I've just visited a small specialist maker of camera drones that sells to film crews through dealers. They want an eight-motor FPV cinelifter on 8-inch propellers: a fast drone, flown through video goggles, that carries a cinema camera through chases. They expect to build 200 a year. It is a premium product, so reliability and picture quality come before cost.

What they need:
- Payload 2 kg at most. With 1.5 kg aboard it must hover for at least 4 minutes.
- Cameras fasten by a 1/4-20 thread. They need isolation from motor vibration, repeatable upward tilt settings from 10° to 30°, and 50 mm of fore-and-aft adjustment for balance.
- Ready to fly, with propellers on but camera and battery off, it must fit a case 720 × 520 × 200 mm inside.
- No more than 3 kg without camera and battery.
- Crews own 8S packs: 29.6 V, 5 Ah, about 1.1 kg, XT90 connector, held by 20 mm straps. Packs are changed without tools.
- The pilot's camera is 20 mm wide and must tilt over the same range. Its video transmitter measures 30.5 × 32.5 × 14.5 mm, accepts 26.4 V at most and feeds two SMA aerials.
- It takes off from gravel and short grass, so nothing that turns may come within 30 mm of the ground.
- Dry weather only, up to 35 °C.
- Crashes are part of the work. A dealer must be able to replace one broken arm with hand tools and a soldering iron.

The maker has CNC mills, lathes, routers, printers and an electronics bench. It buys in mouldings, castings, sheet metal, composites, springs, circuit boards and coatings.

The designer's answer:

**What the camera, the case and the pack demand**

With an expected bare mass of 2.6 kg, the craft takes off at 2.6 + 1.1 + 2 = 5.7 kg, or 0.71 kg for each rotor. I estimate that a 5 kg craft hovers on 48 A, which is 6 A and 0.625 kg a rotor. Thrust grows roughly with current to the power 2/3, so a 45 A burst gives 0.625 × 7.5^0.67 = 2.4 kg. Two such rotors pull 47 N. I size each arm for 50 N.

**Layout**

1. **Four coaxial pairs.** A flat ring of eight 203 mm propellers with 10 mm gaps measures about 717 mm both ways, and the case has only 520 mm one way. Stacking the rotors in four pods gives about 638 × 455 mm. The price is efficiency, because each lower rotor works in the wash of the upper one.

2. **Camera above the nose, pack above the tail.** A camera slung underneath would need legs at least 100 mm longer, which lifts the aerial tips from 156 to about 256 mm. The case allows 200 mm. On top, camera and pack balance each other. In the rearmost seat and at the lowest tilt, a 2 kg camera acts about 56 mm ahead of the middle, and the 1.1 kg pack 71 mm behind it. The difference, (112 − 78) / 5.7, shifts the centre of mass by about 6 mm, taking the bare craft as balanced. The front pods stand 428 mm apart and the rear ones 353, which leaves about 219 mm between the front discs for the camera.

**A frame built for crashes**

3. **Plates of phenolic laminate.** Carbon plate is stiffer, but it conducts and screens radio. Here bare boards lie close to the plates, and control aerials lie beneath them. Bottom and middle plate are 3.5 mm thick and 8 mm apart; the top plate is 3 mm and closes a bay 25 mm high.

4. **Arms of 6061-T6, 8 mm thick and 22 mm deep.** Carbon arms would be lighter (1.6 against 2.7 g/cm³), but they splinter and hold a tapped thread poorly. Laminate would bend several times as far. The narrowest section that the thrust loads is the neck above the leg, 14.6 × 8 mm: 50 N × 150.5 mm / 284 mm³ = 26 MPa, against a yield of about 240. Each arm runs on down as the leg. A 10 × 5 mm laminate brace ties front and rear pod on each side.

5. **Clamped roots.** Two milled cheeks grip each arm with three M4 bolts. Each cheek includes half of the 8 mm sole that three more M4 screws hold between the plates. A separate sole would put small screws in the load path. The arm can be drawn out with the roots still in the frame.

6. **Pods.** The motor plates rest on seats 23.2 mm apart on the arm. The four posts are 23.0 mm long, so tightening the screws clamps the plates on the arm and not on the posts.

**Turning the rotors**

7. **Direct-drive 3110 motors, 900 rpm per volt.** At 0.0106 N m per ampere they give 0.21 N m steadily at 20 A and 0.48 N m at 45 A. With 2 kg aboard I estimate 155 W of shaft power at 1,000 rad/s, or about 0.16 N m. A reducer would add mass and wear for nothing. Two 5 × 11 × 5 bearings carry each shaft.

8. **The plug limits the power.** Eight motors at 45 A would draw 360 A through a 90 A connector. The flight controller therefore holds the sum to 90 A steady and 180 A for seconds. That burst is twice the plug's rating, so how long its contacts bear it has to be worked out and measured. Each motor has its own 80 A speed controller under a finned aluminium cover, in air led from nose to tail.

**Holding the picture still**

9. **Four silicone dampers** carry the camera base 4 mm above the top plate, with an average of 5 N of camera on each. A screw passes through each damper, with a 12 mm washer under its 9 mm hole, so the mount stays on if the rubber tears.

10. **Tilt by a row of holes.** A clamped slot could creep under vibration. Two links have seven holes each, 5° apart, and a screw through one hole on either side locks the platform from 5° to 35°. At 55 mm radius the 3.2 mm holes stand 4.8 mm apart; steps of 2.5° would make them run together. Five camera holes at 15 mm pitch give 60 mm of balance adjustment.

11. **The pilot's camera** turns from 5° to 40° between two milled cage plates.

**Changing the pack**

12. **Sliding battery plate.** Straps alone would be slow. The pack stays strapped to a plate that slides back 20 mm and lifts off over two headed studs. Two hooked levers hold it. Their 9 N spring acts 10 mm from the pivots and the finger pads lie about 29 mm out, so each needs about 3 N to start it and a little over 4 N when fully open.

**Cables and radio**

- Two 8 AWG leads run from the plug to the distribution board. Three 16 AWG leads for each motor lie on the arm's edges under glued covers and pass through grooves in the cheeks.
- The power button works a transistor switch that first charges the capacitors through 5.5 Ω, at 33.6 / 5.5 = 6 A.
- The video transmitter gets 12 V, since a full pack's 33.6 V exceeds its limit of 26.4 V.
- The motor rail has no fuse, because a blown one would drop the craft. A short there is limited only by the pack. After a crash that can start a fire, so before release the positive lead needs a fuse right behind the plug, tested to carry 180 A for seconds and to melt only on a dead short, which would bring the craft down anyway. Its type and place still have to be worked out. It must break the pack's short-circuit current at 33.6 V. A bolted fuse with eyes 30 mm apart and a 19 mm ring terminal on each takes 30 + 2 × 19 = 68 mm, and only about 85 mm lie between the board's ring terminal and the plug. The 17 mm left are too short for the lead to cross over and keep the slack for lifting the top plate. The model doesn't have this fuse yet.

**Making 200 a year**

- Laminate plates and braces: routed and drilled, with no tooling to pay for.
- Arms, cheeks, brace clips, lugs, links, levers, cage plates and controller covers: milled aluminium. Pod posts, damper caps, bushes and stud heads: turned.
- Shells, trim and satellite pod: nylon powder printing, as there are one or two of each in a craft.
- Propellers (800 of each hand a year), pod guards and feet (800 each): injection moulded, with draft. Dampers: pressed silicone. Rebound rings and platform pads: cut from sheet.
- Straight wire covers: sawn PVC channel. Knee covers: printed nylon.
- Boards: etched and assembled to order. Latch spring: coiled to order.
- Bought: motors, speed controllers, radios, pilot camera, aerials, connectors, button and fasteners.

**Assembly and service**

1. Fit flight controller, receiver, video transmitter and trim to the bottom plate.
2. Build each arm with pod, motors, leads and cheeks, and drop it into its fork.
3. Add the middle plate, tighten the roots, and fit feet and braces.
4. Mount the distribution board and solder the motor leads.
5. Fit shells, tail and pilot camera. Screw on the battery leads and close the top plate.
6. Add aerial holders, battery deck and camera mount; fit the propellers last.

To change an arm, the dealer removes the camera mount (four screws) and the top plate (sixteen), unsolders six leads, then undoes brace, foot and three arm bolts and moves the pod to the new arm. The leads' covers are glued and must be renewed.

**Check against the brief**

- Payload 2 kg: to be flight-tested. Estimated hover current is 58 A against 90 A. Thrust reserve is about 1.3 times the weight steadily and 2.1 times for seconds, so long hard climbs are limited. Whether crews can live with that in a chase has still to be asked.
- Hover 4 minutes with 1.5 kg: to be tested. Using 4 of 5 Ah at about 51 A gives 4.7 minutes.
- Vibration isolation: to be tested; damper hardness may change.
- Camera tilt 10° to 30°: met, 5° to 35°. Pilot's camera: met, 5° to 40°, with 20 mm between the cage pads.
- Balance adjustment 50 mm: met, 60 mm.
- Case 720 × 520 × 200 mm: met, about 638 × 455 × 159 mm with the platform at its steepest.
- Mass 3 kg: to be weighed. The parts add up to about 2.6 kg. That is within the limit but 10% over my specification figure of 2,356 g; the aluminium arms and roots are the main cause. Either they must be lightened or that figure raised.
- Pack change without tools: met. The plug, straps, 1/4-20 thread, SMA jacks and transmitter seat match the sizes given.
- Ground clearance 30 mm: met, about 38 mm at the inner tips of the lower propellers. The front control aerial's clips hang only 11 mm up and may touch stones, so before release the legs must become longer or that aerial move up.
- Dry weather, 35 °C: controller and transmitter temperatures to be tested. Motors and bay are unsealed.
- Arm replacement: met with hand tools and a soldering iron, plus glue for the new lead covers and threadlocker for the screws, though opening the bay makes it a bench job.
- Crash safety: missed, until a fuse in the battery lead cuts off a dead short.
- Crash strength: not shown. The 50 N covers thrust only; the blow on leg, neck and brace has to be calculated, then checked by drop tests.
- Cost: not costed.

design.py (build123d, millimetres) builds the pieces and their assembly, and ends with product, the parts list, where each made piece names the folder of its shop programs. Its other words: bodies: what moves as one, the first standing still; joins: how the copies of a body hold; joints: a tree, each at 0 in the pose drawn; after: joints that move first; holds_by: the pair that keeps a setting, or hand, or load; lifts_off: kept on by its weight, or free to be pulled out; stops: copies that meet at the end of a range; springs: their two ends; cables: drawn only; order: each copy with the way it comes from, and how far; show: about six seconds of the product at work; comes_out: pulls right out; carries: the load of its use; yearly: how many are made in a year; spec: the ratings, loads, sizes and flows of such a product; drives: what moves each axis; tools: tool points with their payload; balances: it walks, flies, swims or balances. Part 1 of 3:

FILE: design.py
"""Eight-motor FPV cinelifter: four coaxial pods, a damped and tilting camera platform, a quick-release battery deck.

x points to the craft's right, y forward, z up; the feet stand on z = 0.
"""
from collections import namedtuple
from math import acos, atan2, cos, degrees, hypot, radians, sin, tan

from build123d import *


# ---- Plates and their heights
PLATE_T, TOP_T, ARM_T, ROOT_T = 3.5, 3, 8, 8
CORNER = 1.1  # least inside radius of a routed outline
BOTTOM_Z, BAY_H = 21, 25
ROOT_Z = BOTTOM_Z + PLATE_T
MIDDLE_Z = ROOT_Z + ROOT_T
BAY_Z = MIDDLE_Z + PLATE_T
TOP_Z = BAY_Z + BAY_H
DECK_Z = TOP_Z + TOP_T
BAY_X, TAIL_X, NOSE_X, BASE_X = 46.5, 29.5, 17.5, 49.5  # half widths
WAIST_X = 47.5  # the top plate is narrower than the damped base, so that the tilt links never knock on it
TAIL_END = -193.5
EDGE = 0.3  # chamfer of small turned pieces
CLEAR = {2: 2.4, 2.2: 2.4, 2.5: 2.8, 3: 3.3, 4: 4.3}  # clearance holes by thread
PRESS_NUT = {2: (3.7, 5.56, 1.5), 3: (4.2, 5.56, 1.5), 4: (6.4, 8.74, 2)}  # broaching nuts for laminate, PEM KF2: hole, body, height
PRESS_SHANK, KNURL_BITE = 1.5, 0.08  # the knurl cuts 0.4 into the hole; the shank is drawn smooth and just tight
WASHER_D, WASHER_T = 7, 0.5  # M3
PILOT = 1.7  # for 2.2 thread-forming screws
SINK_D, SMALL_SINK_D = 6.72, 4.4  # countersinks for M3 and for 2.2 thread-forming screws

# ---- Arms; along an arm, t counts outward from its top root bolt and n across it
Arm = namedtuple("Arm", "x y heading reach heads")  # pod centre, plan angle, root bolt to pod, side of the bolt heads
FRONT, REAR = Arm(214, 124.5, 20, 150.5, -1), Arm(176.5, -124.5, -30, 122.5, 1)
POD_Z, LEAN, ARM_DEPTH = 92.5, 5, 22
ARM_HOLE_D, ARM_HOLE_FIRST, ARM_HOLE_PITCH, ARM_SLOT = 4.6, 23.5, 35, (11, 5.5)
LEG = [(-11.5, 3), (-4, 3), (6, 14)]
FOOT_SCREW, FOOT_H, FOOT_W, FOOT_RECESS = (-3.5, 12), 17.5, 14, (6.4, 1)
ROOT_W, ROOT_IN, ROOT_TIP, FORK_END, FORK_W = 26, -43.5, 7.5, -13.2, 8.3
ROOT_SCREWS = [(-37, -7.7), (-37, 7.7), (-21, 0)]
ROOT_BOLTS = [(0, 60.5), (-5, 39.5), (8, 38)]
CHEEK_T, CHEEK_HALF, CHEEK_TOP, CHEEK_HEEL = 6, 7.3, 67, -14
CHEEK_N, ROOT_SEAM, ROOT_NOTCH = ARM_T / 2 + CHEEK_T, 0.2, (5, 2.2)  # outer face; gap between the two soles; width and depth of their notch
CHEEK_NOSE = [(10.2, ROOT_Z), (14.5, 31.5), (14.5, 41.5), (CHEEK_HALF, 48)]
WIRE_D, WIRE_PITCH = 3, 3.05  # 16 AWG silicone lead
WIRE_WAY_Z, WIRE_WAY, WIRE_WAY_FLARE = 50.5, (10, 3.4), (2.5, 30, 8)  # width and depth; start, angle and radius of its mouth
COVER_WALL, COVER_ROOM, COVER_ROUND, COVER_LAP, COVER_GAP = 0.8, (9.4, 3.3), 1.4, 1.6, 0.05
COVER_START, COVER_END, KNEE_T, KNEE_Z, KNEE_L = 26, 36, 13, 65, 16

# ---- Pods and motors
POD_POST_L, POD_SQUEEZE, NOTCH_W = 23, 0.2, 8.1  # the posts are shorter than the arm's seat, so that the pod's screws clamp both plates on it
POD_GAP, POD_A, POD_N, POD_WAIST, POD_SCREW, TAB_A = POD_POST_L + POD_SQUEEZE, 19.5, 20, 14.5, 15.5, 13
POD_FACE = POD_GAP / 2 + PLATE_T
POD_POST_D, POD_POST_TAP, EAR_N, GUARD_WALL, DRAFT = 5, 8, 21.5, 1.8, 0.5
MOTOR_PCD, MOTOR_OPEN, MOTOR_TAP = 19, 8, 5  # standard base of a 31 mm outrunner: four M3 on a 19 circle
BELL_D, SEAT_H, SHAFT_D, SHAFT_TOP = 37.5, 24, 5, 38
STATOR_D, STATOR_H, STATOR_Z, TEETH, TOOTH_W, POLES = 31, 10, 7.5, 12, 2.2, 14
TUBE_D, BEARING_D, BEARING_H, BEARING_Z = 13, 11, 5, (3, 14.5)
PROP_R, PROP_BORE, HUB_D, HUB_H, BLADES = 101.6, SHAFT_D + 0.1, 13, 7, 3
# Blade stations: radius, trailing edge, leading edge, height of the chord's middle, its rise, thickness; 102 pitch outboard
BLADE = [(4, -3.5, 3.5, 2.3, 2.8, 4.2), (10, -5, 5, 2.6, 4.4, 3.4), (18, -8.5, 7.5, 2.5, 6.8, 2.7), (28, -11, 9, 2, 8.2, 2.1), (40, -11, 9, 2, 8, 1.9),
         (55, -9.5, 8, 1.9, 5.2, 1.7), (70, -8, 6.5, 1.7, 3.3, 1.5), (85, -6.5, 5, 1.4, 2.2, 1.3), (96, -5.5, 3.8, 1.2, 1.6, 1.2), (PROP_R, -5, 1.5, 0.9, 1, 1.1)]
BLADE_EDGE = 0.6
BRACE_W, BRACE_T, CLIP_PITCH, CLIP_W, CLIP_FLOOR, CLIP_END, CLIP_SEAT = 10, 5, 12, 13, 4, 4, 7

# ---- Body
SHELL = [(NOSE_X, 84), (29, 87), (36, 85), (BAY_X, 58), (BAY_X, -62), (TAIL_X, -78), (TAIL_X, -160), (NOSE_X, -172)]
SHELL_WALL, PANEL_DEEP, POST_D = 2, 0.6, 6
SHELL_PEGS, RIB_PEG, PEG_D, PEG_H = [(43.5, 35), (43.5, -15)], (25, -112), 2.4, 2.5
CORNER_POST, STUD_POST, TAIL_POST = (32, 81), (29.5, -68), (12.5, -171)
BAY_POSTS = [(29.5, 47), (29.5, -33)]
CORNER_SEAT = 4  # thickness of the green corners under their screw heads
FILLER_SCREWS, FILLER_X = [(43, 43), (41, 17.5), (41, 1.5), (43, -27)], 38
FILLER_PADS, FILLER_PAD_H = [(-16, 28), (32.5, 23)], 1.5  # bevelled bumpers: place and length
TAIL_SCREW, CHEEK_SCREW = (19, -116.5), (15, -183.5)
NOSE_SCREWS, NOSE_SIDE_SCREW = [(13, 131.5), (13, 80.5)], (143, 51.5)
BUTTON_Y, BUTTON_Z = -98, 48.5
PLUG_Y, PLUG_SCREW_X, PLUG_BODY, PLUG_PINS, PLUG_FLANGE = -185.5, 16, (22, 10.5), 11, (41, 13.5, 2)  # XT90 panel plug
GPS_AT, GPS_TILT, GPS_W, GPS_LOCK, EAR_T = (-198, 49), 14, 25, 10, 4
WHIP_FRONT, WHIP_REAR, WHIP_SPAN, WHIP_HUB, WHIP_BOSS = (106, 15), (-144, 21), 147, 5, 6.4
WHIP_CLIP_X, WHIP_GRIP, WHIP_MOUTH = 10.5, 0.2, 4.2  # the boss lies between the clips, whose bores are tight on the hub
STRAP_NOTCH = (24.5, -115, -145)  # in the top plate's edge: floor, front and rear
AERIAL_AT, AERIAL_RISE, AERIAL_L, LEDGE_T = (55.5, 17, 52.5), 46, 139, 5
HOLDER_SCREWS, SMA_D, SMA_L, SMA_HOLES = [(44, 10), (46.5, 27)], 6.35, 11, 12.2  # two-hole flange jack, SMA 1/4-36
JACK_PAD = (9, 17, 1.5)  # the pad under the ledge keeps the tips of the jack's screws inside it
JACK_SEAT = LEDGE_T + JACK_PAD[2]

# ---- Pilot camera
CAGE_T, CAGE_X, CAGE_BAR = 4, POD_POST_L / 2, (173, 32)
CAGE_FOOT_Y, CAGE_HEAD_Y, CAGE_TAP = 155.5, 150, 7
PILOT_AT, PILOT_W, PILOT_LOCK, PILOT_TILT, PILOT_RANGE = (162, 47), 20, 7, 25, (5, 40)

# ---- Electronics
STACK_Y, STACK_PITCH, FC_SIZE, BOARD_T, GROMMET_LIFT = 9.5, 35, (41, 41.5), 1.6, 4
FC_Z = ROOT_Z + GROMMET_LIFT
VIDEO_SIZE, VIDEO_PITCH = (30.5, 32.5, 14.5), 20
PDB_LIFT, PDB_X, PDB_SIDE_SCREWS, PDB_TAIL_SCREW = 6, 41.5, [(19.5, 61), (25, -43)], (0, -82)
PDB_Z = BAY_Z + PDB_LIFT
ESC_Z = PDB_Z + BOARD_T
ESC_SIZE, ESC_X, ESC_ROWS, ESC_HOLE, ESC_PAD = (40, 17), 21.25, (34, 16, -2, -20), 11.5, 5.5
ESC_SUPPLY, ESC_SIGNAL = [(-17, ESC_PAD), (-17, -ESC_PAD)], [(-18, 1.2), (-18, -1.2)]  # its plated holes: plus, minus; throttle, telemetry
SUPPLY_PIN, SIGNAL_PIN, PIN_L, PIN_PLAY = 2, 0.8, 5, 0.1
CHIP_H, THERMAL_PAD, PAD_SQUEEZE = 1.5, (16, 13, 1), 0.2
SINK_SIZE, SINK_ROOM = (28, 17, 4), (17, 14.6, CHIP_H + THERMAL_PAD[2] - PAD_SQUEEZE)
RECEIVER_SCREW, RECEIVER_Y, RECEIVER_SIZE = (5, -18), -36, (18, 24, 4)
BIND_AT, BIND_D = (0, -24.5), 7  # way to the receiver's bind button
GROOVES, GROOVE_W, FIN_T, FIN_H = 4, 3, 1.2, 7.5  # the fins end below the tips of the latch's screws
GROOVE_PITCH = GROOVE_W + FIN_T
TERMINALS = [(17, -79, 8), (-3, -70, 25)]  # plus and minus: place, and the angle at which the lead leaves
TERMINAL_SIZE, TERMINAL_PITCH, TERMINAL_HOLE = (10, 10, 6), 4.435, 1.85  # REDCUBE THR, M4, eight pins
RING_D, RING_T, BARREL_D, BARREL_SPAN, BATTERY_LEAD_D = 10, 1.2, 7.6, (8, 19), 6.4  # ring terminal and silicone lead, 8 AWG
USB_SIZE = (8.5, 9, 3.3)  # USB-C receptacle

# ---- Damped camera mount
DAMPERS, DAMPER_GAP, DAMPER_HOLE, DAMPER_D, RING_H = [(64.5, 36), (64.5, 136)], 4, 9, 17, 4
CAP_D, CAP_H, CAP_BEVEL = 13, 2, 1.2
RING_SQUEEZE, RING_WASHER = 0.4, (12, 3.2, 1)  # the washer is wider than the damper's hole, so the mount stays on if the rubber tears
BASE_Z = DECK_Z + DAMPER_GAP
BASE_TOP = BASE_Z + TOP_T
LUG_X, LUG_T, LUG_H, HINGE_H, LUG_PITCH, LUG_FOOT, LUG_R = 47, 6, 7, 10, 18, 4, 4
LUG_END, LUG_SHOULDER = LUG_PITCH / 2 + 3.5, 6
HINGE_Y, HINGE_Z, TILT, TILT_RANGE, TILT_STEP = 59, BASE_TOP + HINGE_H, 25, (5, 35), 5
LOCK_Y, LINK_ARM, LINK_T, LINK_W, LINK_HOLE = 114, 50, 3, 9.5, 3.2
LOCK_X, LOCK_BOSS_D, LINK_CHANNEL = 45, 6, 0.8  # the lock lug's boss runs in a channel on the link's inner face
LOCK_BOSS_H = LUG_X - LOCK_X + LINK_CHANNEL
LINK_R = hypot(LOCK_Y - HINGE_Y, HINGE_H - LUG_H)
LOCK_ANGLE = degrees(atan2(LUG_H - HINGE_H, LOCK_Y - HINGE_Y))
QUARTER, QUARTER_L = 6.35, 8  # 1/4-20 tripod thread; it stands 4.5 above the pads
PLATFORM_HINGE, CAMERA_HOLES, PAD_DEEP, PAD_T = 19.5, (17, 15, 5), 1, 1.5  # holes: first, pitch, count
PAD = [(10, 15.5), (26, 15.5), (32, 22), (32, 30), (24, 38), (24, 85), (17.5, 89), (10, 85)]
HATCH_SCREWS, HATCH_Y = [(-9, 8), (9, 8), (0, -14)], 104

# ---- Battery deck
SLIDE, BUSH_D, BUSH_H, STUD_D, STUD_H, LATCH_T = 20, 5, 3.3, 7.5, 2.8, 2
LEVER_AT, LEVER_SWING, LEVER_PAD_H, LATCH_NOSE, BARB_X = (16, 16), 15, 7, (0, 41.5), 18.2
STOP_PIN_D, STOP_PIN_L, OPEN_PIN, SHUT_PIN = 3, 6, (0, 29.3), (18.5, 26)  # the levers' stops
BUSH_PLAY, BUSH_BORE, KEYHOLE_D = 0.08, 3.2, 9
PIN_FOOT, PIN_HEAD = 1.7, 1.2  # depths of the stop pins' seats in top plate and latch plate
SLIDE_PIN, SLIDE_PIN_H, SLIDE_PIN_HOLE, SLIDE_GROOVE = (0, -85), 1.3, 2.97, (3.6, 1.5)  # stops the battery plate with its keyholes under the studs
SPRING_Y, SPRING_L, SPRING_FREE, SPRING_D, SPRING_WIRE, SPRING_COILS = 26, 24, 32.5, 3.1, 0.5, 29  # 9 N as fitted, 3 N at a finger pad
STOP_SCREW, STOP_EAR, STRAP_W = (9.5, 3), 2.3, 2.5
STRAP_X, STRAP_SLOTS, STRAP_WAY = 22.5, [(-26.5, 22), (-115, 42)], (21, 1.3)  # slots: place and length; way: width and depth for a 20 mm strap

LOW = (Align.CENTER, Align.CENTER, Align.MIN)
CUT = Mode.SUBTRACT


# ---------------------------------------------------------------- Sketch helpers
def both(*points):
    """Each point and its mirror image across the centre line."""
    return [(side * p[0], *p[1:]) for p in points for side in (1, -1)]


def whole(half):
    """A symmetric outline from its right half."""
    return [*half, *[(-p[0], *p[1:]) for p in reversed(half)]]


def square(pitch, x=0, y=0):
    return [(x + i * pitch / 2, y + j * pitch / 2) for i in (1, -1) for j in (1, -1)]


def turned(point, angle, about=(0, 0)):
    x, y, a = point[0] - about[0], point[1] - about[1], radians(angle)
    return about[0] + x * cos(a) - y * sin(a), about[1] + x * sin(a) + y * cos(a)


def at_root(arm, *points):
    """Points (t, n) of a right-hand arm root, in plan."""
    return [(*turned((arm.x + p[0] - arm.reach, arm.y + p[1]), arm.heading, (arm.x, arm.y)), *p[2:]) for p in points]


def at_pod(arm, *points):
    """Points measured from the pod's centre along the climbing arm, in the arm's own plane."""
    return [(*turned((arm.reach + p[0], POD_Z + p[1]), LEAN, (arm.reach, POD_Z)), *p[2:]) for p in points]


def rounded(points, radius=CORNER):
    """A polygon with round corners; a third number gives a corner its own radius."""
    with BuildSketch() as shape:
        Polygon(*[p[:2] for p in points], align=None)
        radii = [p[2] if len(p) > 2 else radius for p in points]
        for size in sorted(set(radii) - {0}):
            spots = [Vector(*p[:2]) for p, r in zip(points, radii) if r == size]
            fillet([v for v in shape.vertices() if any((Vector(v) - s).length < 1e-4 for s in spots)], size)
    return shape.sketch


def paired(*outlines):
    """Round-cornered windows on both sides of the centre line."""
    return [rounded([(side * p[0], *p[1:]) for p in points]) for points in outlines for side in (1, -1)]


def arc_slot(centre, radius, start, end, width):
    with BuildSketch() as slot:
        with BuildLine(mode=Mode.PRIVATE):
            path = CenterArc(centre, radius, start, end - start)
        SlotArc(path, width)
    return slot.sketch


def left(part):
    return mirror(part, Plane.YZ)


ROOT_FORK = [(ROOT_TIP - 4, -ROOT_W / 2), (ROOT_TIP, 4 - ROOT_W / 2), (ROOT_TIP, -FORK_W / 2), (FORK_END, -FORK_W / 2),
             (FORK_END, FORK_W / 2), (ROOT_TIP, FORK_W / 2), (ROOT_TIP, ROOT_W / 2 - 4), (ROOT_TIP - 4, ROOT_W / 2)]
TONGUE_END, TONGUE_NOSE = CHEEK_HEEL - 1.7, (-12.5, 3.7)  # the nose between the cheeks gives the middle press nut its rim
ROOT_TONGUE = [(TONGUE_END - 4, -ROOT_W / 2), (TONGUE_END, 4 - ROOT_W / 2), (TONGUE_END, -TONGUE_NOSE[1]), (TONGUE_NOSE[0], -TONGUE_NOSE[1]),
               TONGUE_NOSE, (TONGUE_END, TONGUE_NOSE[1]), (TONGUE_END, ROOT_W / 2 - 4), (TONGUE_END - 4, ROOT_W / 2)]
ROOT_HOLES = both(*at_root(FRONT, *ROOT_SCREWS), *at_root(REAR, *ROOT_SCREWS))
BAY_SIDE = [(BAY_X, -34.4), (BAY_X, 49.7)]  # where the bay's side meets the rear and the front root
POSTS = both(CORNER_POST, STUD_POST, TAIL_POST, *BAY_POSTS)
LATCH_POSTS = [*both(LEVER_AT), LATCH_NOSE]
STOP_PINS = [OPEN_PIN, *both(SHUT_PIN)]
PDB_SCREWS = [*both(*PDB_SIDE_SCREWS), PDB_TAIL_SCREW]
STACK_HOLES = square(STACK_PITCH, y=STACK_Y)
VIDEO_HOLES = square(VIDEO_PITCH, y=WHIP_FRONT[0])
CAGE_MID = CAGE_X + CAGE_T / 2
LUG_HOLES = (-LUG_PITCH / 2, LUG_PITCH / 2)
BASE_LUG_HOLES = both(*[(LUG_X + LUG_T, HINGE_Y + d) for d in LUG_HOLES], *[(LOCK_X, LOCK_Y + d) for d in LUG_HOLES])
PLATFORM_LUG_HOLES = both(*[(LUG_X, PLATFORM_HINGE + v + d) for v in (0, LINK_ARM) for d in LUG_HOLES])
REAR_EAR = [(58, 25.5, 5), (75, 25.5, 10), (75, 46.5, 10)]
FRONT_EAR = [(57, 125.5, 3), (75, 125.5, 10), (75, 146.5, 10), (58, 146.5, 5)]
NOSE_WINDOW = [(23, 102), (30, 95), (37, 102), (37, 125), (30, 125), (23, 118)]


# ---------------------------------------------------------------- Body plates
def make_bottom_plate():
    half = [(15, -120), (20, -125), (TAIL_X, -117), (TAIL_X, -96), (24.5, -90), (24.5, -59), *at_root(REAR, (-40, -ROOT_W / 2), *ROOT_FORK),
            *BAY_SIDE, *at_root(FRONT, *ROOT_FORK, (-49, ROOT_W / 2)), (NOSE_X, 73), (NOSE_X, 159), (14, 162), (10, 161), (7, 158)]
    vents = [[(5, -66), (14.5, -71), (14.5, -77), (5, -72)], [(5, -78), (14.5, -83), (14.5, -87), (5, -96)], [(7, -101), (14, -95), (19, -100), (19, -112)]]
    with BuildPart() as plate:
        with BuildSketch():
            add(rounded(whole(half)))
            add(paired(*vents), mode=CUT)
            with Locations((0, 74)):
                SlotOverall(8, 5.5, rotation=90, mode=CUT)  # lead of the front aerial
            with Locations(BIND_AT):
                Circle(BIND_D / 2, mode=CUT)
            with Locations(*both(*BAY_POSTS)):
                Circle(3, mode=CUT)  # key access to the standoff screws
        extrude(amount=PLATE_T)
        with Locations(*ROOT_HOLES):
            Hole(CLEAR[4] / 2)
        with Locations(*STACK_HOLES, *both(TAIL_SCREW)):
            Hole(CLEAR[3] / 2)
        with Locations(*VIDEO_HOLES, *both(*FILLER_SCREWS, *NOSE_SCREWS, RECEIVER_SCREW, (CAGE_MID, CAGE_FOOT_Y))):
            Hole(CLEAR[2] / 2)
    return plate.part


def make_middle_plate():
    half = [(8, TAIL_END + 2), (10, TAIL_END), (NOSE_X, TAIL_END), *reversed(SHELL[5:]), *at_root(REAR, (-22, -ROOT_W / 2), *ROOT_TONGUE),
            *BAY_SIDE, *at_root(FRONT, *ROOT_TONGUE, (-30, ROOT_W / 2)), *reversed(SHELL[:3])]
    with BuildPart() as plate:
        with BuildSketch():
            add(rounded(whole(half)))
            add(paired([(5, -146), (19, -134), (19, -141), (9, -150)]), mode=CUT)
            with Locations((0, STACK_Y)):
                RectangleRounded(54, 60, 3, mode=CUT)  # the flight controller and its plugs come out here
            with Locations((0, 72)):
                RectangleRounded(18, 12, 3, mode=CUT)  # cable way
            with Locations((0, -110)):
                RectangleRounded(20, 26, 3, mode=CUT)  # cable way, and outlet of the air that the nose lets into the bay
        extrude(amount=PLATE_T)
        with Locations(*ROOT_HOLES):
            Hole(PRESS_NUT[4][0] / 2)
        with Locations(*PDB_SCREWS, *both(TAIL_SCREW)):
            Hole(PRESS_NUT[3][0] / 2)
        with Locations(*POSTS):
            Hole(CLEAR[3] / 2)
        with Locations(*both(*SHELL_PEGS, RIB_PEG)):
            Hole(PEG_D / 2 + 0.2)
        with Locations(*both(CHEEK_SCREW, (19, -156))):
            Hole(CLEAR[2] / 2)
    return plate.part


def stop_pin_seats():
    with BuildSketch() as seats:
        with Locations(*STOP_PINS):
            Circle(STOP_PIN_D / 2 + 0.02)
    return seats.sketch


def washer_seats():
    """Sunk washers carry the latch's bushes over the holes of the press nuts"""
    with BuildSketch() as seats:
        with Locations(*LATCH_POSTS):
            Circle(WASHER_D / 2 + 0.1)
    return seats.sketch


def make_top_plate():
    floor, front, rear = STRAP_NOTCH
    half = [(20.5, TAIL_END), (20.5, -169), SHELL[6], (TAIL_X, rear), (floor, rear), (floor, front), (TAIL_X, front), SHELL[5], SHELL[4],
            (BAY_X, 4), (48, 7), (48, 21, 3), *REAR_EAR, (58, 46.5, 5), (WAIST_X, 58, 5), (WAIST_X, 120, 3), *FRONT_EAR,
            (53, 142, 3), (20, 142), (NOSE_X, 146), (NOSE_X, 154), (13, 157), (8, 153)]
    windows = [NOSE_WINDOW, [(34, 33), (40, 32), (43, 38), (37, 41)], [(5, -8), (17, -8), (17, -28), (8, -28), (5, -25)],
               [(6, -48), (17, -48), (17, -62), (6, -62)], [(6, -86), (16, -86), (16, -110), (6, -110)], [(6, -128), (16, -128), (16, -146), (6, -146)]]
    with BuildPart() as plate:
        with BuildSketch():
            add(rounded(whole(half)))
            add(paired(*windows), mode=CUT)
            with Locations((0, PLUG_Y)):
                RectangleRounded(PLUG_BODY[0] + 0.4, PLUG_BODY[1] + 0.4, 1.5, mode=CUT)
            with Locations(*both(*DAMPERS)):
                Circle(DAMPER_HOLE / 2, mode=CUT)
        extrude(amount=TOP_T)
        with Locations(Plane.XY.offset(TOP_T)):
            with Locations(*both(CORNER_POST, TAIL_POST, *BAY_POSTS)):
                CounterSinkHole(CLEAR[3] / 2, SINK_D / 2, counter_sink_angle=90)
            with Locations(*both(*HOLDER_SCREWS)):
                CounterSinkHole(CLEAR[2.2] / 2, SMALL_SINK_D / 2, counter_sink_angle=90)
        with Locations(*both(STUD_POST)):
            Hole(CLEAR[3] / 2)
        with Locations(SLIDE_PIN):
            Hole(SLIDE_PIN_HOLE / 2)
        with Locations(*LATCH_POSTS, *both((PLUG_SCREW_X, PLUG_Y))):
            Hole(PRESS_NUT[3][0] / 2)
        for seats, depth in ((stop_pin_seats, PIN_FOOT), (washer_seats, WASHER_T)):
            with BuildSketch(Plane.XY.offset(TOP_T)):
                add(seats())
            extrude(amount=-depth, mode=CUT)
        with Locations(*both((CAGE_MID, CAGE_HEAD_Y))):
            Hole(CLEAR[2] / 2)
    return plate.part


# ---------------------------------------------------------------- Arms and roots
def make_arm(arm):
    """In its own plane: x is t, y the height above the floor."""
    edge, seat, relief = ARM_DEPTH / 2, POD_GAP / 2, POD_GAP / 2 - 2.5
    tip = [(-25, edge), (-POD_A - 1, POD_FACE), (-TAB_A, POD_FACE, 0.3), (-TAB_A, seat, 0), (-9, seat, 0.3), (-8, relief),
           (8, relief), (9, seat, 0.3), (TAB_A, seat, 0), (TAB_A, POD_FACE, 0.3), (POD_A, POD_FACE, 0.5)]
    under = [(p[0], -p[1], *p[2:]) for p in tip]
    outline = [*LEG, (6, ROOT_Z), *CHEEK_NOSE, (CHEEK_HALF, 56, 3), *at_pod(arm, (20 - arm.reach, -edge, 5), *under, *reversed(tip), (11 - arm.reach, edge, 3)),
               (-11.5, 71.5), (-11.5, 66), (-CHEEK_HALF, 63), (-CHEEK_HALF, 48), (LEG[0][0], 44)]
    stations = [-ARM_HOLE_FIRST - i * ARM_HOLE_PITCH for i in range(int(arm.reach // ARM_HOLE_PITCH))]
    bone = CORNER * cos(radians(45))
    with BuildPart() as plate:
        with BuildSketch():
            add(rounded(outline))
            with Locations(*at_pod(arm, *[(i * (TAB_A - bone + 0.05), j * (seat + bone - 0.05)) for i in (1, -1) for j in (1, -1)])):
                Circle(CORNER, mode=CUT)  # corner relief for the motor plates
            with Locations(*at_pod(arm, *[(s, 0) for s in stations])):
                Circle(ARM_HOLE_D / 2, mode=CUT)
            with Locations(*at_pod(arm, *[(s - ARM_HOLE_PITCH / 2, 0) for s in stations[:-1]])):
                RectangleRounded(*ARM_SLOT, 2.2, rotation=LEAN, mode=CUT)
        extrude(amount=ARM_T / 2, both=True)
        with Locations(*ROOT_BOLTS):
            Hole(4.1 / 2)
        with Locations(FOOT_SCREW):
            Hole(3 / 2)  # tapped M3
    return plate.part


def make_front_arm():
    return make_arm(FRONT)


def make_rear_arm():
    return make_arm(REAR)


def wire_way():
    """Three phase wires lie side by side in this groove before the cheek is bolted to the arm."""
    start, angle, radius = WIRE_WAY_FLARE
    low, high, end = WIRE_WAY_Z - WIRE_WAY[0] / 2, WIRE_WAY_Z + WIRE_WAY[0] / 2, 20
    return rounded([(-end, low), (end, low), (end, high + (end - start) * tan(radians(angle))), (start, high, radius), (-end, high)], 0)


def make_right_cheek(bolt_hole):
    """Cheek and half of the root's sole in one, so that no small screws carry the arm; x is t, y the height, z = 0 the arm's middle plane."""
    outline = [(ROOT_IN, MIDDLE_Z, 0.5), (ROOT_IN, ROOT_Z, 0.5), *CHEEK_NOSE, (CHEEK_HALF, CHEEK_TOP - 2), (CHEEK_HALF - 2, CHEEK_TOP),
               (2 - CHEEK_HALF, CHEEK_TOP), (-CHEEK_HALF, CHEEK_TOP - 2), (-CHEEK_HALF, 48), (CHEEK_HEEL, 41.5), (CHEEK_HEEL, MIDDLE_Z)]
    face, seam, edge, (t, n), (middle, _) = ARM_T / 2, ROOT_SEAM / 2, ROOT_W / 2, ROOT_SCREWS[1], ROOT_SCREWS[2]
    bevel = edge - CHEEK_N
    with BuildPart() as cheek:
        with BuildSketch(Plane.XY.offset(seam)):
            add(rounded(outline, 1.6))
        extrude(amount=edge - seam)
        with BuildSketch(Plane.XZ.offset(-ROOT_Z)):
            Polygon((ROOT_IN, seam), (FORK_END, seam), (FORK_END, face), (ROOT_TIP, face), (ROOT_TIP, CHEEK_N), (ROOT_TIP - 1, CHEEK_N), (ROOT_TIP - 1 - bevel, edge), (ROOT_IN, edge), align=None)
        sole = extrude(amount=-ROOT_T, mode=Mode.PRIVATE)
        with BuildSketch(Plane.XY.offset(face)):
            add(rounded(outline, 1.6))
        add(sole + extrude(amount=CHEEK_T, mode=Mode.PRIVATE), mode=Mode.INTERSECT)
        with BuildSketch(Plane.XY.offset(face)):
            add(wire_way())
        extrude(amount=WIRE_WAY[1], mode=CUT)
        with Locations(*ROOT_BOLTS):
            Hole(bolt_hole / 2)
        with Locations(Location((t, ROOT_Z, n), (90, 0, 0))):
            Hole(CLEAR[4] / 2)
        with Locations((middle, ROOT_Z + ROOT_T / 2)):
            Box(ROOT_NOTCH[0], ROOT_T, ROOT_NOTCH[1], align=LOW, mode=CUT)  # the middle root screw passes between the two soles
    return cheek.part


def make_right_plain_cheek():
    return make_right_cheek(4.1)


def make_right_tapped_cheek():
    return make_right_cheek(4)  # tapped M4


def make_left_plain_cheek():
    return mirror(make_right_plain_cheek(), Plane.XY)


def make_left_tapped_cheek():
    return mirror(make_right_tapped_cheek(), Plane.XY)


# Sections of the foot: height, inner and outer edge, half width
FOOT_OUTSIDE = [(0, -12, -2.5, FOOT_W / 2 - 1.6), (1.5, -13.3, -1, FOOT_W / 2 - 0.3), (12, -13.5, 8, FOOT_W / 2 - 0.1), (FOOT_H, -13.6, 8.1, FOOT_W / 2)]
FOOT_INSIDE = [(LEG[0][1], LEG[0][0], LEG[1][0], ARM_T / 2), (LEG[2][1], LEG[0][0] - 0.1, LEG[2][0], ARM_T / 2 + 0.1), (FOOT_H, LEG[0][0] - 0.15, LEG[2][0] + 0.05, ARM_T / 2 + 0.15)]


def foot_loft(sections, bevel=0):
    with BuildPart() as solid:
        for z, t0, t1, n in sections:
            with BuildSketch(Plane.XY.offset(z)) as section:
                with Locations(((t0 + t1) / 2, 0)):
                    Rectangle(t1 - t0, 2 * n)
                if bevel:
                    chamfer(section.vertices(), bevel)
        loft(ruled=True)
    return solid.part


def foot_screw_ways():
    """The screw's hole and the recess for its head, by the side from which each enters."""
    with BuildPart() as way:
        Cylinder(CLEAR[3] / 2, FOOT_W / 2, align=LOW)
        with Locations((0, 0, FOOT_W / 2 - FOOT_RECESS[1])):
            Cylinder(FOOT_RECESS[0] / 2, FOOT_W, align=LOW)
    return {side: Plane((FOOT_SCREW[0], 0, FOOT_SCREW[1]), z_dir=(0, side, 0)) * way.part for side in (1, -1)}


def make_foot():
    """A TPU boot on the arm's leg."""
    with BuildPart() as foot:
        add(foot_loft(FOOT_OUTSIDE, 1.8))
        add(foot_loft(FOOT_INSIDE), mode=CUT)
        add(list(foot_screw_ways().values()), mode=CUT)
    return foot.part


def cover_section():
    """The channel that holds three phase wires on an arm's edge, which lies on y = 0; its lips are drawn in to lie on the arm's faces."""
    lip, side, top = ARM_T / 2 + COVER_GAP, COVER_ROOM[0] / 2, COVER_ROOM[1]
    inside = [(side, top, COVER_ROUND), (side, side - lip), (lip, 0), (lip, -COVER_LAP)]
    outside = [(lip + COVER_WALL, -COVER_LAP), (lip + COVER_WALL, -0.3), (side + COVER_WALL, side - lip - 0.3), (side + COVER_WALL, top + COVER_WALL, COVER_ROUND + COVER_WALL)]
    return rounded(whole([*inside, *outside]), 0)


def make_cover(length):
    with BuildPart() as cover:
        extrude(cover_section(), length, dir=(0, 0, 1))
    return cover.part


def make_front_cover():
    return make_cover(FRONT.reach - COVER_START - COVER_END)


def make_rear_cover():
    return make_cover(REAR.reach - COVER_START - COVER_END)


def make_knee_cover():
    """Stands on the arm's face, which lies on y = 0."""
    side, top = COVER_ROOM[0] / 2, COVER_ROOM[1]
    with BuildPart() as cover:
        extrude(rounded(whole([(side, top, 0.5), (side, 0), (side + COVER_WALL, 0), (side + COVER_WALL, top + COVER_WALL, 0.5 + COVER_WALL)]), 0), KNEE_L, dir=(0, 0, 1))
    return cover.part


# ---------------------------------------------------------------- Pods
POD_SIDE = [(POD_A, POD_N - 2), (POD_A - 2, POD_N), (12, POD_N), (5, POD_WAIST), (-5, POD_WAIST), (-12, POD_N), (2 - POD_A, POD_N), (-POD_A, POD_N - 2)]
POD_HOLES = square(2 * POD_SCREW)
MOTOR_HOLES = [turned((MOTOR_PCD / 2, 0), 45 + 90 * i) for i in range(4)]


def across(side):
    """An outline from its half on +y."""
    return [*side, *[(p[0], -p[1], *p[2:]) for p in reversed(side)]]


def make_motor_plate(ear):
    notch = [(-POD_A, NOTCH_W / 2, 0.5), (-TAB_A + 0.05, NOTCH_W / 2, 0)]
    outline = across([*[(-p[0], *p[1:]) for p in reversed(notch)], *POD_SIDE, *notch])
    if ear:  # for the side brace
        outline[5:7] = [(6.5, POD_WAIST + 1.2), (4, EAR_N + 4, 3), (-4, EAR_N + 4, 3), (-6.5, POD_WAIST + 1.2)]
    bone = CORNER * cos(radians(45)) - 0.05
    with BuildPart() as plate:
        with BuildSketch():
            add(rounded(outline))
            Circle(MOTOR_OPEN / 2, mode=CUT)
            with GridLocations(2 * (TAB_A + bone), NOTCH_W - 2 * bone, 2, 2):
                Circle(CORNER + 0.05, mode=CUT)  # corner relief for the arm's tabs
        extrude(amount=PLATE_T)
        with Locations(*POD_HOLES, *MOTOR_HOLES, *[(0, EAR_N)] * ear):
            Hole(CLEAR[3] / 2)
    return plate.part


def make_upper_motor_plate():
    return make_motor_plate(True)


def make_lower_motor_plate():
    return make_motor_plate(False)


def guard_outlines():
    inner, slot = POD_A - GUARD_WALL, ARM_T / 2 + 0.1
    flank = [(inner, 11.2), (13.5, 11.2), (11.2, 13.5), (11.2, 17), (5.6, POD_WAIST - GUARD_WALL)]  # round a post and along the waist
    outside = across([(POD_A + 2, 7), (POD_A, 9), *POD_SIDE])
    room = across([(POD_A + 0.1, slot), (inner, slot), *flank, *[(-x, y) for x, y in reversed(flank)], (-inner, slot), (-POD_A - 2, slot)])
    return outside, room


def make_pod_guard():
    outside, room = guard_outlines()
    with BuildPart() as guard:
        extrude(rounded(outside), POD_GAP, taper=DRAFT)
        extrude(rounded(room, 0), POD_GAP, taper=-DRAFT, mode=CUT)
        with Locations(*POD_HOLES):
            Cone(POD_POST_D / 2 + 0.03, POD_POST_D / 2 + 0.03 + POD_GAP * tan(radians(DRAFT)), POD_GAP, align=LOW, mode=CUT)
    return guard.part


def make_sleeve(outside, bore, length, edge=0):
    with BuildPart() as sleeve:
        Cylinder(outside / 2, length, align=LOW)
        if edge:
            chamfer(sleeve.edges().filter_by(GeomType.CIRCLE), edge)
        Hole(bore / 2)
    return sleeve.part


def make_pod_post():
    with BuildPart() as post:
        add(make_sleeve(POD_POST_D, 2.5, POD_POST_L, EDGE))
        with Locations((0, 0, 0), (0, 0, POD_POST_L - POD_POST_TAP)):
            Cylinder(3 / 2, POD_POST_TAP, align=LOW, mode=CUT)  # tapped M3 from each end
    return post.part


def make_propeller_ccw():
    """Three blades, 203 x 102; seen from above it turns anticlockwise."""
    with BuildPart() as blade:
        for r, trail, lead, z, rise, thick in BLADE:
            def on_chord(share, lift):
                return trail + (lead - trail) * share, z + rise * (share - 0.5) + lift
            with BuildSketch(Plane.YZ.offset(r)):
                with BuildLine():
                    back = [(0, BLADE_EDGE / 2), (0.35, 0.8 * thick - 0.3), (0.7, thick - 0.35), (0.92, 0.62 * thick - 0.1), (1, BLADE_EDGE / 2)]
                    Spline(*[on_chord(*p) for p in back])
                    Polyline(on_chord(1, BLADE_EDGE / 2), on_chord(1, -BLADE_EDGE / 2), on_chord(0, -BLADE_EDGE / 2), on_chord(0, BLADE_EDGE / 2))
                make_face()
        loft()
    with BuildPart() as prop:
        Cone(HUB_D / 2, HUB_D / 2 - 0.1, HUB_H, align=LOW)
        with PolarLocations(0, BLADES):
            add(blade.part)
        Hole(PROP_BORE / 2)
    return prop.part


def make_propeller_cw():
    return mirror(make_propeller_ccw(), Plane.XZ)


# The bought 3110 outrunner; its mounting face lies on z = 0 and its leads leave toward -x
def make_motor_base():
    with BuildPart() as base:
        with BuildSketch():
            Circle(9)
            SlotOverall(MOTOR_PCD + 6.5, 6.5, rotation=45)
            SlotOverall(MOTOR_PCD + 6.5, 6.5, rotation=-45)
            with Locations((-10, 0)):
                Rectangle(8, COVER_ROOM[0])  # sleeve of the three leads
        extrude(amount=MOTOR_TAP)
        Cylinder(TUBE_D / 2, BEARING_Z[1] + BEARING_H, align=LOW)
        Hole(BEARING_D / 2 - 1)
        Cylinder(BEARING_D / 2, BEARING_Z[0] + BEARING_H, align=LOW, mode=CUT)
        with Locations((0, 0, BEARING_Z[1])):
            Cylinder(BEARING_D / 2, BEARING_H, align=LOW, mode=CUT)
        with Locations(*MOTOR_HOLES):
            Hole(3 / 2)
    return base.part


def make_motor_bearing():
    with BuildPart() as bearing:
        add(make_sleeve(BEARING_D, SHAFT_D, BEARING_H))
        for z in (0, BEARING_H - 0.3):
            with BuildSketch(Plane.XY.offset(z)):
                Circle(4.7)
                Circle(3.4, mode=CUT)
            extrude(amount=0.3, mode=CUT)  # shields
    return bearing.part


def make_motor_stator():
    with BuildPart() as core:
        with BuildSketch(Plane.XY.offset(STATOR_Z)):
            Circle(STATOR_D / 2)
            Circle(STATOR_D / 2 - 1, mode=CUT)
            with PolarLocations(STATOR_D / 2, TEETH, 180 / TEETH):
                Rectangle(4, 1.8, mode=CUT)
            with PolarLocations(11.2, TEETH):
                Rectangle(7.4, TOOTH_W)
            Circle(8)
            Circle(TUBE_D / 2, mode=CUT)
        extrude(amount=STATOR_H)
    return core.part


def make_motor_winding():
    with BuildPart() as coil:
        with BuildSketch(Plane.YZ.offset(8.3)):
            with Locations((0, STATOR_Z + STATOR_H / 2)):
                Rectangle(TOOTH_W + 1.8, STATOR_H + 3)
        with BuildSketch(Plane.YZ.offset(14.1)):
            with Locations((0, STATOR_Z + STATOR_H / 2)):
                Rectangle(TOOTH_W + 3, STATOR_H + 4)
        loft()
        with Locations((11, 0, STATOR_Z)):
            Box(8, TOOTH_W, STATOR_H, align=LOW, mode=CUT)
    with BuildPart() as winding:
        with PolarLocations(0, TEETH):
            add(coil.part)
        with Locations((0, 0, STATOR_Z - 2.2)):
            add(make_sleeve(18.4, 15, 1.2))  # end turns that link the coils
    return winding.part


def make_motor_magnets():
    with BuildPart() as ring:
        with BuildSketch(Plane.XY.offset(STATOR_Z - 0.5)):
            Circle(BELL_D / 2 - 0.75)
            Circle(BELL_D / 2 - 1.55, mode=CUT)
            with PolarLocations(STATOR_D / 2 + 1.15, POLES):
                Rectangle(1.7, 5.8)
        extrude(amount=STATOR_H + 1)
    return ring.part


def make_motor_bell():
    rim, journal, tube_top = BELL_D / 2, SHAFT_D / 2 - 0.03, BEARING_Z[1] + BEARING_H
    with BuildPart() as bell:
        with BuildSketch(Plane.XZ):
            with BuildLine():
                Polyline((15, SEAT_H - 1.5), (7, SEAT_H - 1), (HUB_D / 2, SEAT_H), (SHAFT_D / 2, SEAT_H), (SHAFT_D / 2, SHAFT_TOP - 0.5), (SHAFT_D / 2 - 0.5, SHAFT_TOP), (0, SHAFT_TOP),
                         (0, 8), (1.5, 8), (1.5, BEARING_Z[0] - 0.1), (journal, BEARING_Z[0] - 0.1), (journal, tube_top + 0.1), (3.3, tube_top + 0.1), (6, SEAT_H - 2.6), (15, SEAT_H - 2.8),
                         (rim - 0.75, 18.5), (rim - 0.75, 5.5), (rim, 5.5), (rim, 18))
                TangentArc((rim, 18), (15, SEAT_H - 1.5), tangent=(0, 1))
            make_face()
        revolve(axis=Axis.Z)
        with BuildSketch(Plane.XY.offset(tube_top)):
            with PolarLocations(0, 6):
                Polygon((7.5, -2.9), (15.3, -0.3), (15.3, 0.3), (7.5, 2.9), align=None)
            with PolarLocations(0, 6, 30):
                Polygon((9.5, 0), (15, -6), (16.4, 0), (15, 6), align=None)
        extrude(amount=5, mode=CUT)  # air windows between crossed spokes
    return bell.part


def make_motor_shaft_screw():
    with BuildPart() as screw:
        with Locations((0, 0, BEARING_Z[0] - 1.6)):
            Cylinder(3.4, 1.5, align=LOW)
            Cylinder(1.5, 6, align=LOW)
    return screw.part


# ---------------------------------------------------------------- Frames of the arms, and the side braces
def root_frame(arm, side):
    x, y = at_root(arm, (0, 0))[0]
    return Pos(side * x, y) * Rot(0, 0, arm.heading if side > 0 else 180 - arm.heading)


Corner = namedtuple("Corner", "name arm side heads root pod")  # heads: the side, in the arm's frame, of bolt heads and brace ear
CORNERS = [Corner(name, arm, side, arm.heads * side, root_frame(arm, side), root_frame(arm, side) * Pos(arm.reach, 0, POD_Z) * Rot(0, -LEAN, 0))
           for name, arm, side in (("front right", FRONT, 1), ("front left", FRONT, -1), ("rear right", REAR, 1), ("rear left", REAR, -1))]


def brace_frames(front, rear):
    """The two clips of one side, each at its ear's underside with x toward the other, the span between the ears, and each ear's lean toward the other."""
    ears = [Plane(c.pod * Pos(0, c.heads * EAR_N, POD_GAP / 2)) for c in (front, rear)]
    line = (ears[1].origin - ears[0].origin).normalized()
    up = ears[0].z_dir + ears[1].z_dir
    up = (up - line * up.dot(line)).normalized()
    kinks = [degrees(atan2(ear.z_dir.dot(line * way), ear.z_dir.dot(up))) for ear, way in zip(ears, (1, -1))]
    clips = [Plane(ear.origin, line * way, up).location for ear, way in zip(ears, (1, -1))]
    return clips, (ears[1].origin - ears[0].origin).length, kinks


CLIPS, EAR_SPAN, KINKS = zip(*[brace_frames(CORNERS[i], CORNERS[i + 2]) for i in (0, 1)])
CLIP_KINK = round(sum(KINKS[0]) / 2, 1)  # the pods lean toward each other
BRACE_L = EAR_SPAN[0] - 2 * CLIP_PITCH
BRACE_DROP = BRACE_T - PLATE_T


def make_brace():
    with BuildPart() as brace:
        with BuildSketch():
            RectangleRounded(BRACE_L + 2 * (CLIP_END + 1), BRACE_W, 1.6)
        extrude(amount=BRACE_T)
        with Locations(*both((BRACE_L / 2, 0))):
            Hole(CLEAR[3] / 2)
    return brace.part


def clip_channel():
    start, end, half = CLIP_PITCH - CLIP_END - 2, CLIP_PITCH + 2 * CLIP_END, BRACE_W / 2 + 0.1
    return rounded(across([(end, half), (start, half)]), 1.6)


def make_brace_clip():
    """The motor plate's ear lies on the slanted seat at the origin, the brace in the channel."""
    seat = Rot(0, CLIP_KINK, 0)
    with BuildPart() as clip:
        with BuildSketch(Plane.XY.offset(-BRACE_DROP - CLIP_FLOOR)):
            add(rounded(across([(CLIP_PITCH + CLIP_END + 1, CLIP_W / 2), (0, CLIP_W / 2), (-CLIP_END, 3)]), 1))
        extrude(amount=CLIP_FLOOR + BRACE_T)
        with BuildSketch(Plane.XY.offset(-BRACE_DROP)):
            add(clip_channel())
        extrude(amount=BRACE_T, mode=CUT)
        with Locations(seat):
            Box(2 * CLIP_SEAT, 20, 10, align=LOW, mode=CUT)
            Hole(3 / 2)  # tapped M3
        with Locations((CLIP_PITCH, 0)):
            Hole(3 / 2)
    return clip.part


# ---------------------------------------------------------------- Shells and green trim; the right-hand piece of each pair
def wall_plane(start, end):
    """The outer face of a shell wall, with x from its front end to its rear end and y up."""
    along = Vector(*end) - Vector(*start)
    return Plane((*start, 0), along, along.cross(Vector(0, 0, 1)))

def make_side_shell(button=False):
    # Panel lines on the walls behind the fourth, fifth, sixth and seventh corner
    panels = {3: [[(103, BAY_H), (109, 18), (120, 18), (120, BAY_H)]],
              4: [[(0, BAY_H), (0, 18), (4, 18), (8, BAY_H)], [(3, 0), (10, 10), (18, 10), (18, 0)]],
              5: [[(28, BAY_H), (39, 14), (53, 14), (62, BAY_H)], [(30, 0), (39, 8), (48, 8), (55, 0)], [(63, 0), (71, 9), (82, 9), (82, 0)]],
              6: [[(0, 0), (0, 9), (13, 9), (15, 7), (15, 0)]]}
    with BuildPart() as shell:
        with BuildSketch():
            outline = Polygon(*whole(SHELL), align=None)
            offset(outline, -SHELL_WALL, kind=Kind.INTERSECTION, mode=CUT)
            with Locations(CORNER_POST, STUD_POST):
                Circle(POST_D / 2 + 2.3)  # eyes on the standoffs
            with Locations((STUD_POST[0] + 3.2, STUD_POST[1] - 3.2)):
                Circle(3)
            add(outline, mode=Mode.INTERSECT)
            Rectangle(2 * NOSE_X - 3.6, 400, mode=CUT)
            Rectangle(100, 400, align=(Align.MAX, Align.CENTER), mode=CUT)
            with Locations((0, SHELL[0][1])):
                Rectangle(2 * NOSE_X + 0.4, 20, mode=CUT)
            with Locations(CORNER_POST, STUD_POST, TAIL_POST):
                Circle(POST_D / 2 + 0.15, mode=CUT)
        extrude(amount=BAY_H)
        with BuildSketch():
            Polygon((PDB_X + 0.3, -30), (BAY_X, -30), (BAY_X, 48), (PDB_X + 0.3, 48), align=None)
        extrude(amount=SHELL_WALL)  # foot of the long wall
        with BuildSketch(Plane.XZ.offset(-RIB_PEG[1])):
            Polygon((RIB_PEG[0] - 2, 0), (TAIL_X - 1, 0), (TAIL_X - 1, BAY_H), (TAIL_X - 3, BAY_H), align=None)
        extrude(amount=1.5, both=True)  # rib beside the button
        with Locations(*[(x, y, -PEG_H) for x, y in (*SHELL_PEGS, RIB_PEG)]):
            Cone(PEG_D / 2 - 0.2, PEG_D / 2, PEG_H, align=LOW)
        for corner, shapes in panels.items():
            with BuildSketch(wall_plane(SHELL[corner], SHELL[corner + 1])):
                for shape in shapes:
                    Polygon(*shape, align=None)
            extrude(amount=PANEL_DEEP, both=True, mode=CUT)
        for y0, y1 in ((50, 73.5), (-60.5, -31)):
            with Locations((BAY_X, (y0 + y1) / 2)):
                Box(18, y1 - y0, 18, align=LOW, mode=CUT)  # phase wires enter
        with Locations((BAY_X, AERIAL_AT[1], 4)):
            Box(8, 8, 9, align=LOW, mode=CUT)  # aerial lead
        with Locations((BAY_X, AERIAL_AT[1] + 1.5, BAY_H - 7.6)):
            Box(8, 25.6, 8, align=LOW, mode=CUT)  # the aerial holder slides in from the side
        if button:
            with Locations(Location((TAIL_X, BUTTON_Y, BUTTON_Z - BAY_Z), (0, 90, 0))):
                Cylinder(SWITCH_BARREL / 2 + 0.15, 8, mode=CUT)
    return shell.part


def make_right_shell():
    return make_side_shell()


def make_left_shell():
    return left(make_side_shell(button=True))


def make_right_nose_shell():
    high, rear, video = TOP_Z - ROOT_Z, SHELL[0][1] + 0.3, WHIP_FRONT[0]
    inner = NOSE_X - SHELL_WALL
    with BuildPart() as shell:
        with BuildSketch(Plane.YZ.offset(inner)):
            Polygon((77, 0), (video - 17, 0), (video - 17, 15.5), (video + 17, 15.5), (video + 17, 0), (146, 0), (150, 6), (150, 20), (146, 23), (146, high), (rear, high), (rear, ROOT_T - 0.2), (77, ROOT_T - 0.2), align=None)
        extrude(amount=SHELL_WALL)
        with BuildSketch(Plane.YZ.offset(NOSE_X)):
            Polygon((128, 5), (133, 1), (142, 1), (148, 8), (148, 17), (140, 20), (128, 14), align=None)
        extrude(amount=1.6, taper=30)
        with BuildSketch(Plane.YZ.offset(NOSE_X)):
            Polygon((96, 19), (116, 19), (111, 25), (101, 25), align=None)
            Polygon((92, high), (97, 29), (124, 29), (129, high), align=None)
        extrude(amount=-PANEL_DEEP, mode=CUT)
        with Locations(*NOSE_SCREWS):
            Box(5.5, 7, ROOT_T - 0.2, align=LOW)
            Hole(PILOT / 2, ROOT_T)
        with Locations(Location((inner, NOSE_SIDE_SCREW[0], NOSE_SIDE_SCREW[1] - ROOT_Z), (0, 90, 0))):
            Hole(CLEAR[2] / 2)
    return shell.part


def make_left_nose_shell():
    return left(make_right_nose_shell())


def make_side_filler(usb=False):
    (_, rear), (_, front) = BAY_SIDE
    with BuildPart() as filler:
        with BuildSketch():
            Polygon((BAY_X, rear + 0.4), (BAY_X, front - 0.4), (FILLER_X, front - 3.5), (FILLER_X, rear + 5.3), align=None)
        extrude(amount=ROOT_T)
        with BuildSketch(Plane.YZ.offset(BAY_X)):
            for y, length in FILLER_PADS:
                with Locations((y, ROOT_T / 2)):
                    Rectangle(length, ROOT_T - 0.4)
        extrude(amount=FILLER_PAD_H, taper=40)
        with Locations(*FILLER_SCREWS):
            Hole(PILOT / 2)
        if usb:
            with Locations((BAY_X - USB_SIZE[0] / 2, STACK_Y, ROOT_T / 2)):
                Box(USB_SIZE[0] + 2, USB_SIZE[1] + 0.2, USB_SIZE[2] + 0.2, mode=CUT)
    return filler.part


def make_right_filler():
    return make_side_filler()


def make_left_filler():
    return left(make_side_filler(usb=True))


def make_right_corner():
    with BuildPart() as corner:
        extrude(rounded([(NOSE_X + 0.3, 74), (23, 69.5), (39, 75.3), SHELL[2], SHELL[1], (NOSE_X + 0.3, SHELL[0][1])], 0.8), ROOT_T)
        with BuildSketch():
            Polygon((25, 70), (42, 70), (42, 90), (28, 90), (27, 80), align=None)
        extrude(amount=ROOT_T - CORNER_SEAT, mode=CUT)
        with Locations(CORNER_POST):
            Hole(CLEAR[3] / 2)
    return corner.part


def make_left_corner():
    return left(make_right_corner())


def make_right_tail_filler():
    y, z = WHIP_REAR[0], WHIP_REAR[1] - ROOT_Z
    with BuildPart() as filler:
        with BuildSketch():
            Polygon((24.5, -57), (24.5, -90), (TAIL_X, -96), (TAIL_X, -137), (27.5, -137), (21, -122), (WHIP_CLIP_X, -120), (WHIP_CLIP_X, -111), (22, -109), (27, -104), (27, -97), (22, -91), (22, -57), align=None)
        extrude(amount=ROOT_T)
        with BuildSketch(Plane.YZ.offset(20)):
            Polygon((-117, 0), (-138, ROOT_T - 1), (-138, 0), align=None)
        extrude(amount=12, mode=CUT)  # ramp up to the tail
        with BuildSketch(Plane.XY.offset(ROOT_T - CORNER_SEAT)):
            Polygon((24, -57), (36, -62), (36, -71.5), (TAIL_X, -78), (24, -80), align=None)
        extrude(amount=CORNER_SEAT)
        with BuildSketch(Plane.YZ.offset(WHIP_CLIP_X)):  # clip of the rear aerial
            add(rounded([(-118, ROOT_T, 0), (y - 8, ROOT_T, 0), (y - 4.2, z - 3.5), (y + 4.2, z - 3.5), (y + 6, ROOT_T - 4), (-118, ROOT_T - 4, 0)], 1.5))
            with Locations((y, z)):
                Circle((WHIP_HUB - WHIP_GRIP) / 2, mode=CUT)
                Rectangle(WHIP_MOUTH, 6, align=(Align.CENTER, Align.MAX), mode=CUT)
        extrude(amount=3.5)
        with Locations(STUD_POST, TAIL_SCREW):
            Hole(CLEAR[3] / 2)
    return filler.part


def make_left_tail_filler():
    return left(make_right_tail_filler())


def make_right_tail_cheek():
    inner, front = GPS_W / 2, SHELL[-1][1] - 0.2
    pivot = (GPS_AT[0], GPS_AT[1] - BAY_Z)
    with BuildPart() as cheek:
        with BuildSketch(Plane.YZ.offset(inner)):
            add(rounded([(front, 0, 0), (-204, 0), (-209.5, 3.5), (-214, 12), (-211, 18.5), (-199, 18.5), (TAIL_END, BAY_H, 0), (front, BAY_H, 0)]))
        extrude(amount=EAR_T)
        step = NOSE_X - inner - EAR_T
        for x, back in ((inner + EAR_T, 0), (NOSE_X, 2 * step)):  # bevelled skirt
            with BuildSketch(Plane.YZ.offset(x)):
                Polygon((front, 0), (TAIL_END + back, 0), (TAIL_END + back, 12 - back), (-184.5 - back / 3, 12 - back), (-179.5 - back / 3, 8 - back), (front, 8 - back), align=None)
        loft(ruled=True)
        with BuildSketch():
            Polygon((0.1, TAIL_END), (inner + 1, TAIL_END), (inner + 1, TAIL_END + 1.6), (0.1, TAIL_END + 1.6), align=None)
        extrude(amount=BAY_H)  # half of the rear wall
        with BuildSketch(Plane.YZ.offset(inner)):
            with Locations(pivot):
                Circle(CLEAR[2] / 2)
            add(arc_slot(pivot, GPS_LOCK, 180 + GPS_TILT, 230, CLEAR[2]))
        extrude(amount=EAR_T, mode=CUT)
        with Locations(Location((0, TAIL_END, 3), (90, 0, 0))):
            Cylinder(2, 6, mode=CUT)  # lead of the satellite receiver
        with Locations(TAIL_POST):
            Hole(POST_D / 2 + 0.15)
        with Locations((PLUG_SCREW_X, PLUG_Y, BAY_H)):
            Box(4 * EAR_T, 6.2, 7, mode=CUT)  # room for the plug's press nut and screw
        with Locations(CHEEK_SCREW):
            Cylinder(PILOT / 2, 8, align=LOW, mode=CUT)
    return cheek.part


def make_left_tail_cheek():
    return left(make_right_tail_cheek())


def make_gps_pod():
    """The receiver slides in from the front, and its plug is reached from below; the origin is the pivot."""
    with BuildPart() as pod:
        with BuildSketch(Plane.YZ):
            Polygon((3, -3), (3, 9.5), (0.5, 12), (-16.5, 12), (-19, 9.5), (-19, 3.5), (-12.5, -3), align=None)
        extrude(amount=GPS_W / 2, both=True)
        with Locations((0, -11, 10.5)):
            Box(17, 22, 3, align=LOW, mode=CUT)  # between the top rails
        with BuildSketch(Plane.XZ.offset(5)):
            with Locations((0, 12)):
                for side in (1, -1):
                    Polygon((side * GPS_W / 2, -4), (side * GPS_W / 2, 0), (side * (GPS_W / 2 - 2.5), 0), align=None)
        extrude(amount=8, mode=CUT)  # scallops in the rails
        with BuildSketch(Plane.XY.offset(3.5)):
            Polygon(*whole([(5.5, -18), (5.5, -19), (4, -21)]), align=None)
        extrude(amount=6)  # thumb rib
        with Locations((0, -8, -3)):
            Box(14, 18.4, 12, align=LOW, mode=CUT)
        with Locations((0, -6, 4.3)):
            Box(18.4, 22.4, 4.7, align=LOW, mode=CUT)
        with Locations(*[Location((0, y, 0), (0, 90, 0)) for y in (0, -GPS_LOCK)]):
            Hole(PILOT / 2)
    return pod.part


AERIAL = Pos(*AERIAL_AT) * Rot(0, 90 - AERIAL_RISE, 0)  # on the ledge of the right-hand holder, z along the aerial


def make_right_aerial_holder():
    with BuildPart() as holder:
        with Locations((45.5, AERIAL_AT[1] + 1.5, -7)):
            Box(8, 25, 7, align=LOW)
        with Locations(Pos(0, 0, -TOP_Z) * AERIAL):
            with Locations((-2.5, 0, -LEDGE_T)):
                Box(15, 19, LEDGE_T, align=LOW)
            with Locations((0, 0, -JACK_SEAT)):
                Box(*JACK_PAD, align=LOW)
            Hole(SMA_D / 2 + 0.15, JACK_SEAT)
            with Locations((0, SMA_HOLES / 2), (0, -SMA_HOLES / 2)):
                Hole(PILOT / 2, JACK_SEAT)
        with Locations(*HOLDER_SCREWS):
            Hole(PILOT / 2, 7.5)
    return holder.part


def make_left_aerial_holder():
    return left(make_right_aerial_holder())


def make_whip_saddle():
    """Holds the front aerial under the nose; z = 0 lies on the bottom plate, and x points outward."""
    drop = BOTTOM_Z - WHIP_FRONT[1]
    with BuildPart() as saddle:
        with BuildSketch():
            SlotCenterToCenter(VIDEO_PITCH, 6, rotation=90)
        extrude(amount=-2)
        with BuildSketch(Plane.YZ.offset(WHIP_CLIP_X - VIDEO_PITCH / 2)):
            add(rounded([(-6, -1, 0), (6, -1, 0), (4, -drop - 4.2), (-4, -drop - 4.2)], 3))
            with Locations((0, -drop)):
                Circle(WHIP_HUB / 2 + 0.05, mode=CUT)
        extrude(amount=2.5)
        with Locations((0, VIDEO_PITCH / 2), (0, -VIDEO_PITCH / 2)):
            Hole(CLEAR[2] / 2)
    return saddle.part


def make_receiver_tray():
    with BuildPart() as tray:
        with BuildSketch():
            with Locations((0, RECEIVER_Y + 3.5)):
                RectangleRounded(RECEIVER_SIZE[0] + 4, RECEIVER_SIZE[1] + 11, 2)
        extrude(amount=5)
        with Locations((0, RECEIVER_Y, 1)):
            Box(RECEIVER_SIZE[0] + 0.4, RECEIVER_SIZE[1] + 0.4, 5, align=LOW, mode=CUT)
        with Locations(*both(RECEIVER_SCREW)):
            Hole(PILOT / 2)
        with Locations(BIND_AT):
            Hole(BIND_D / 2)
    return tray.part
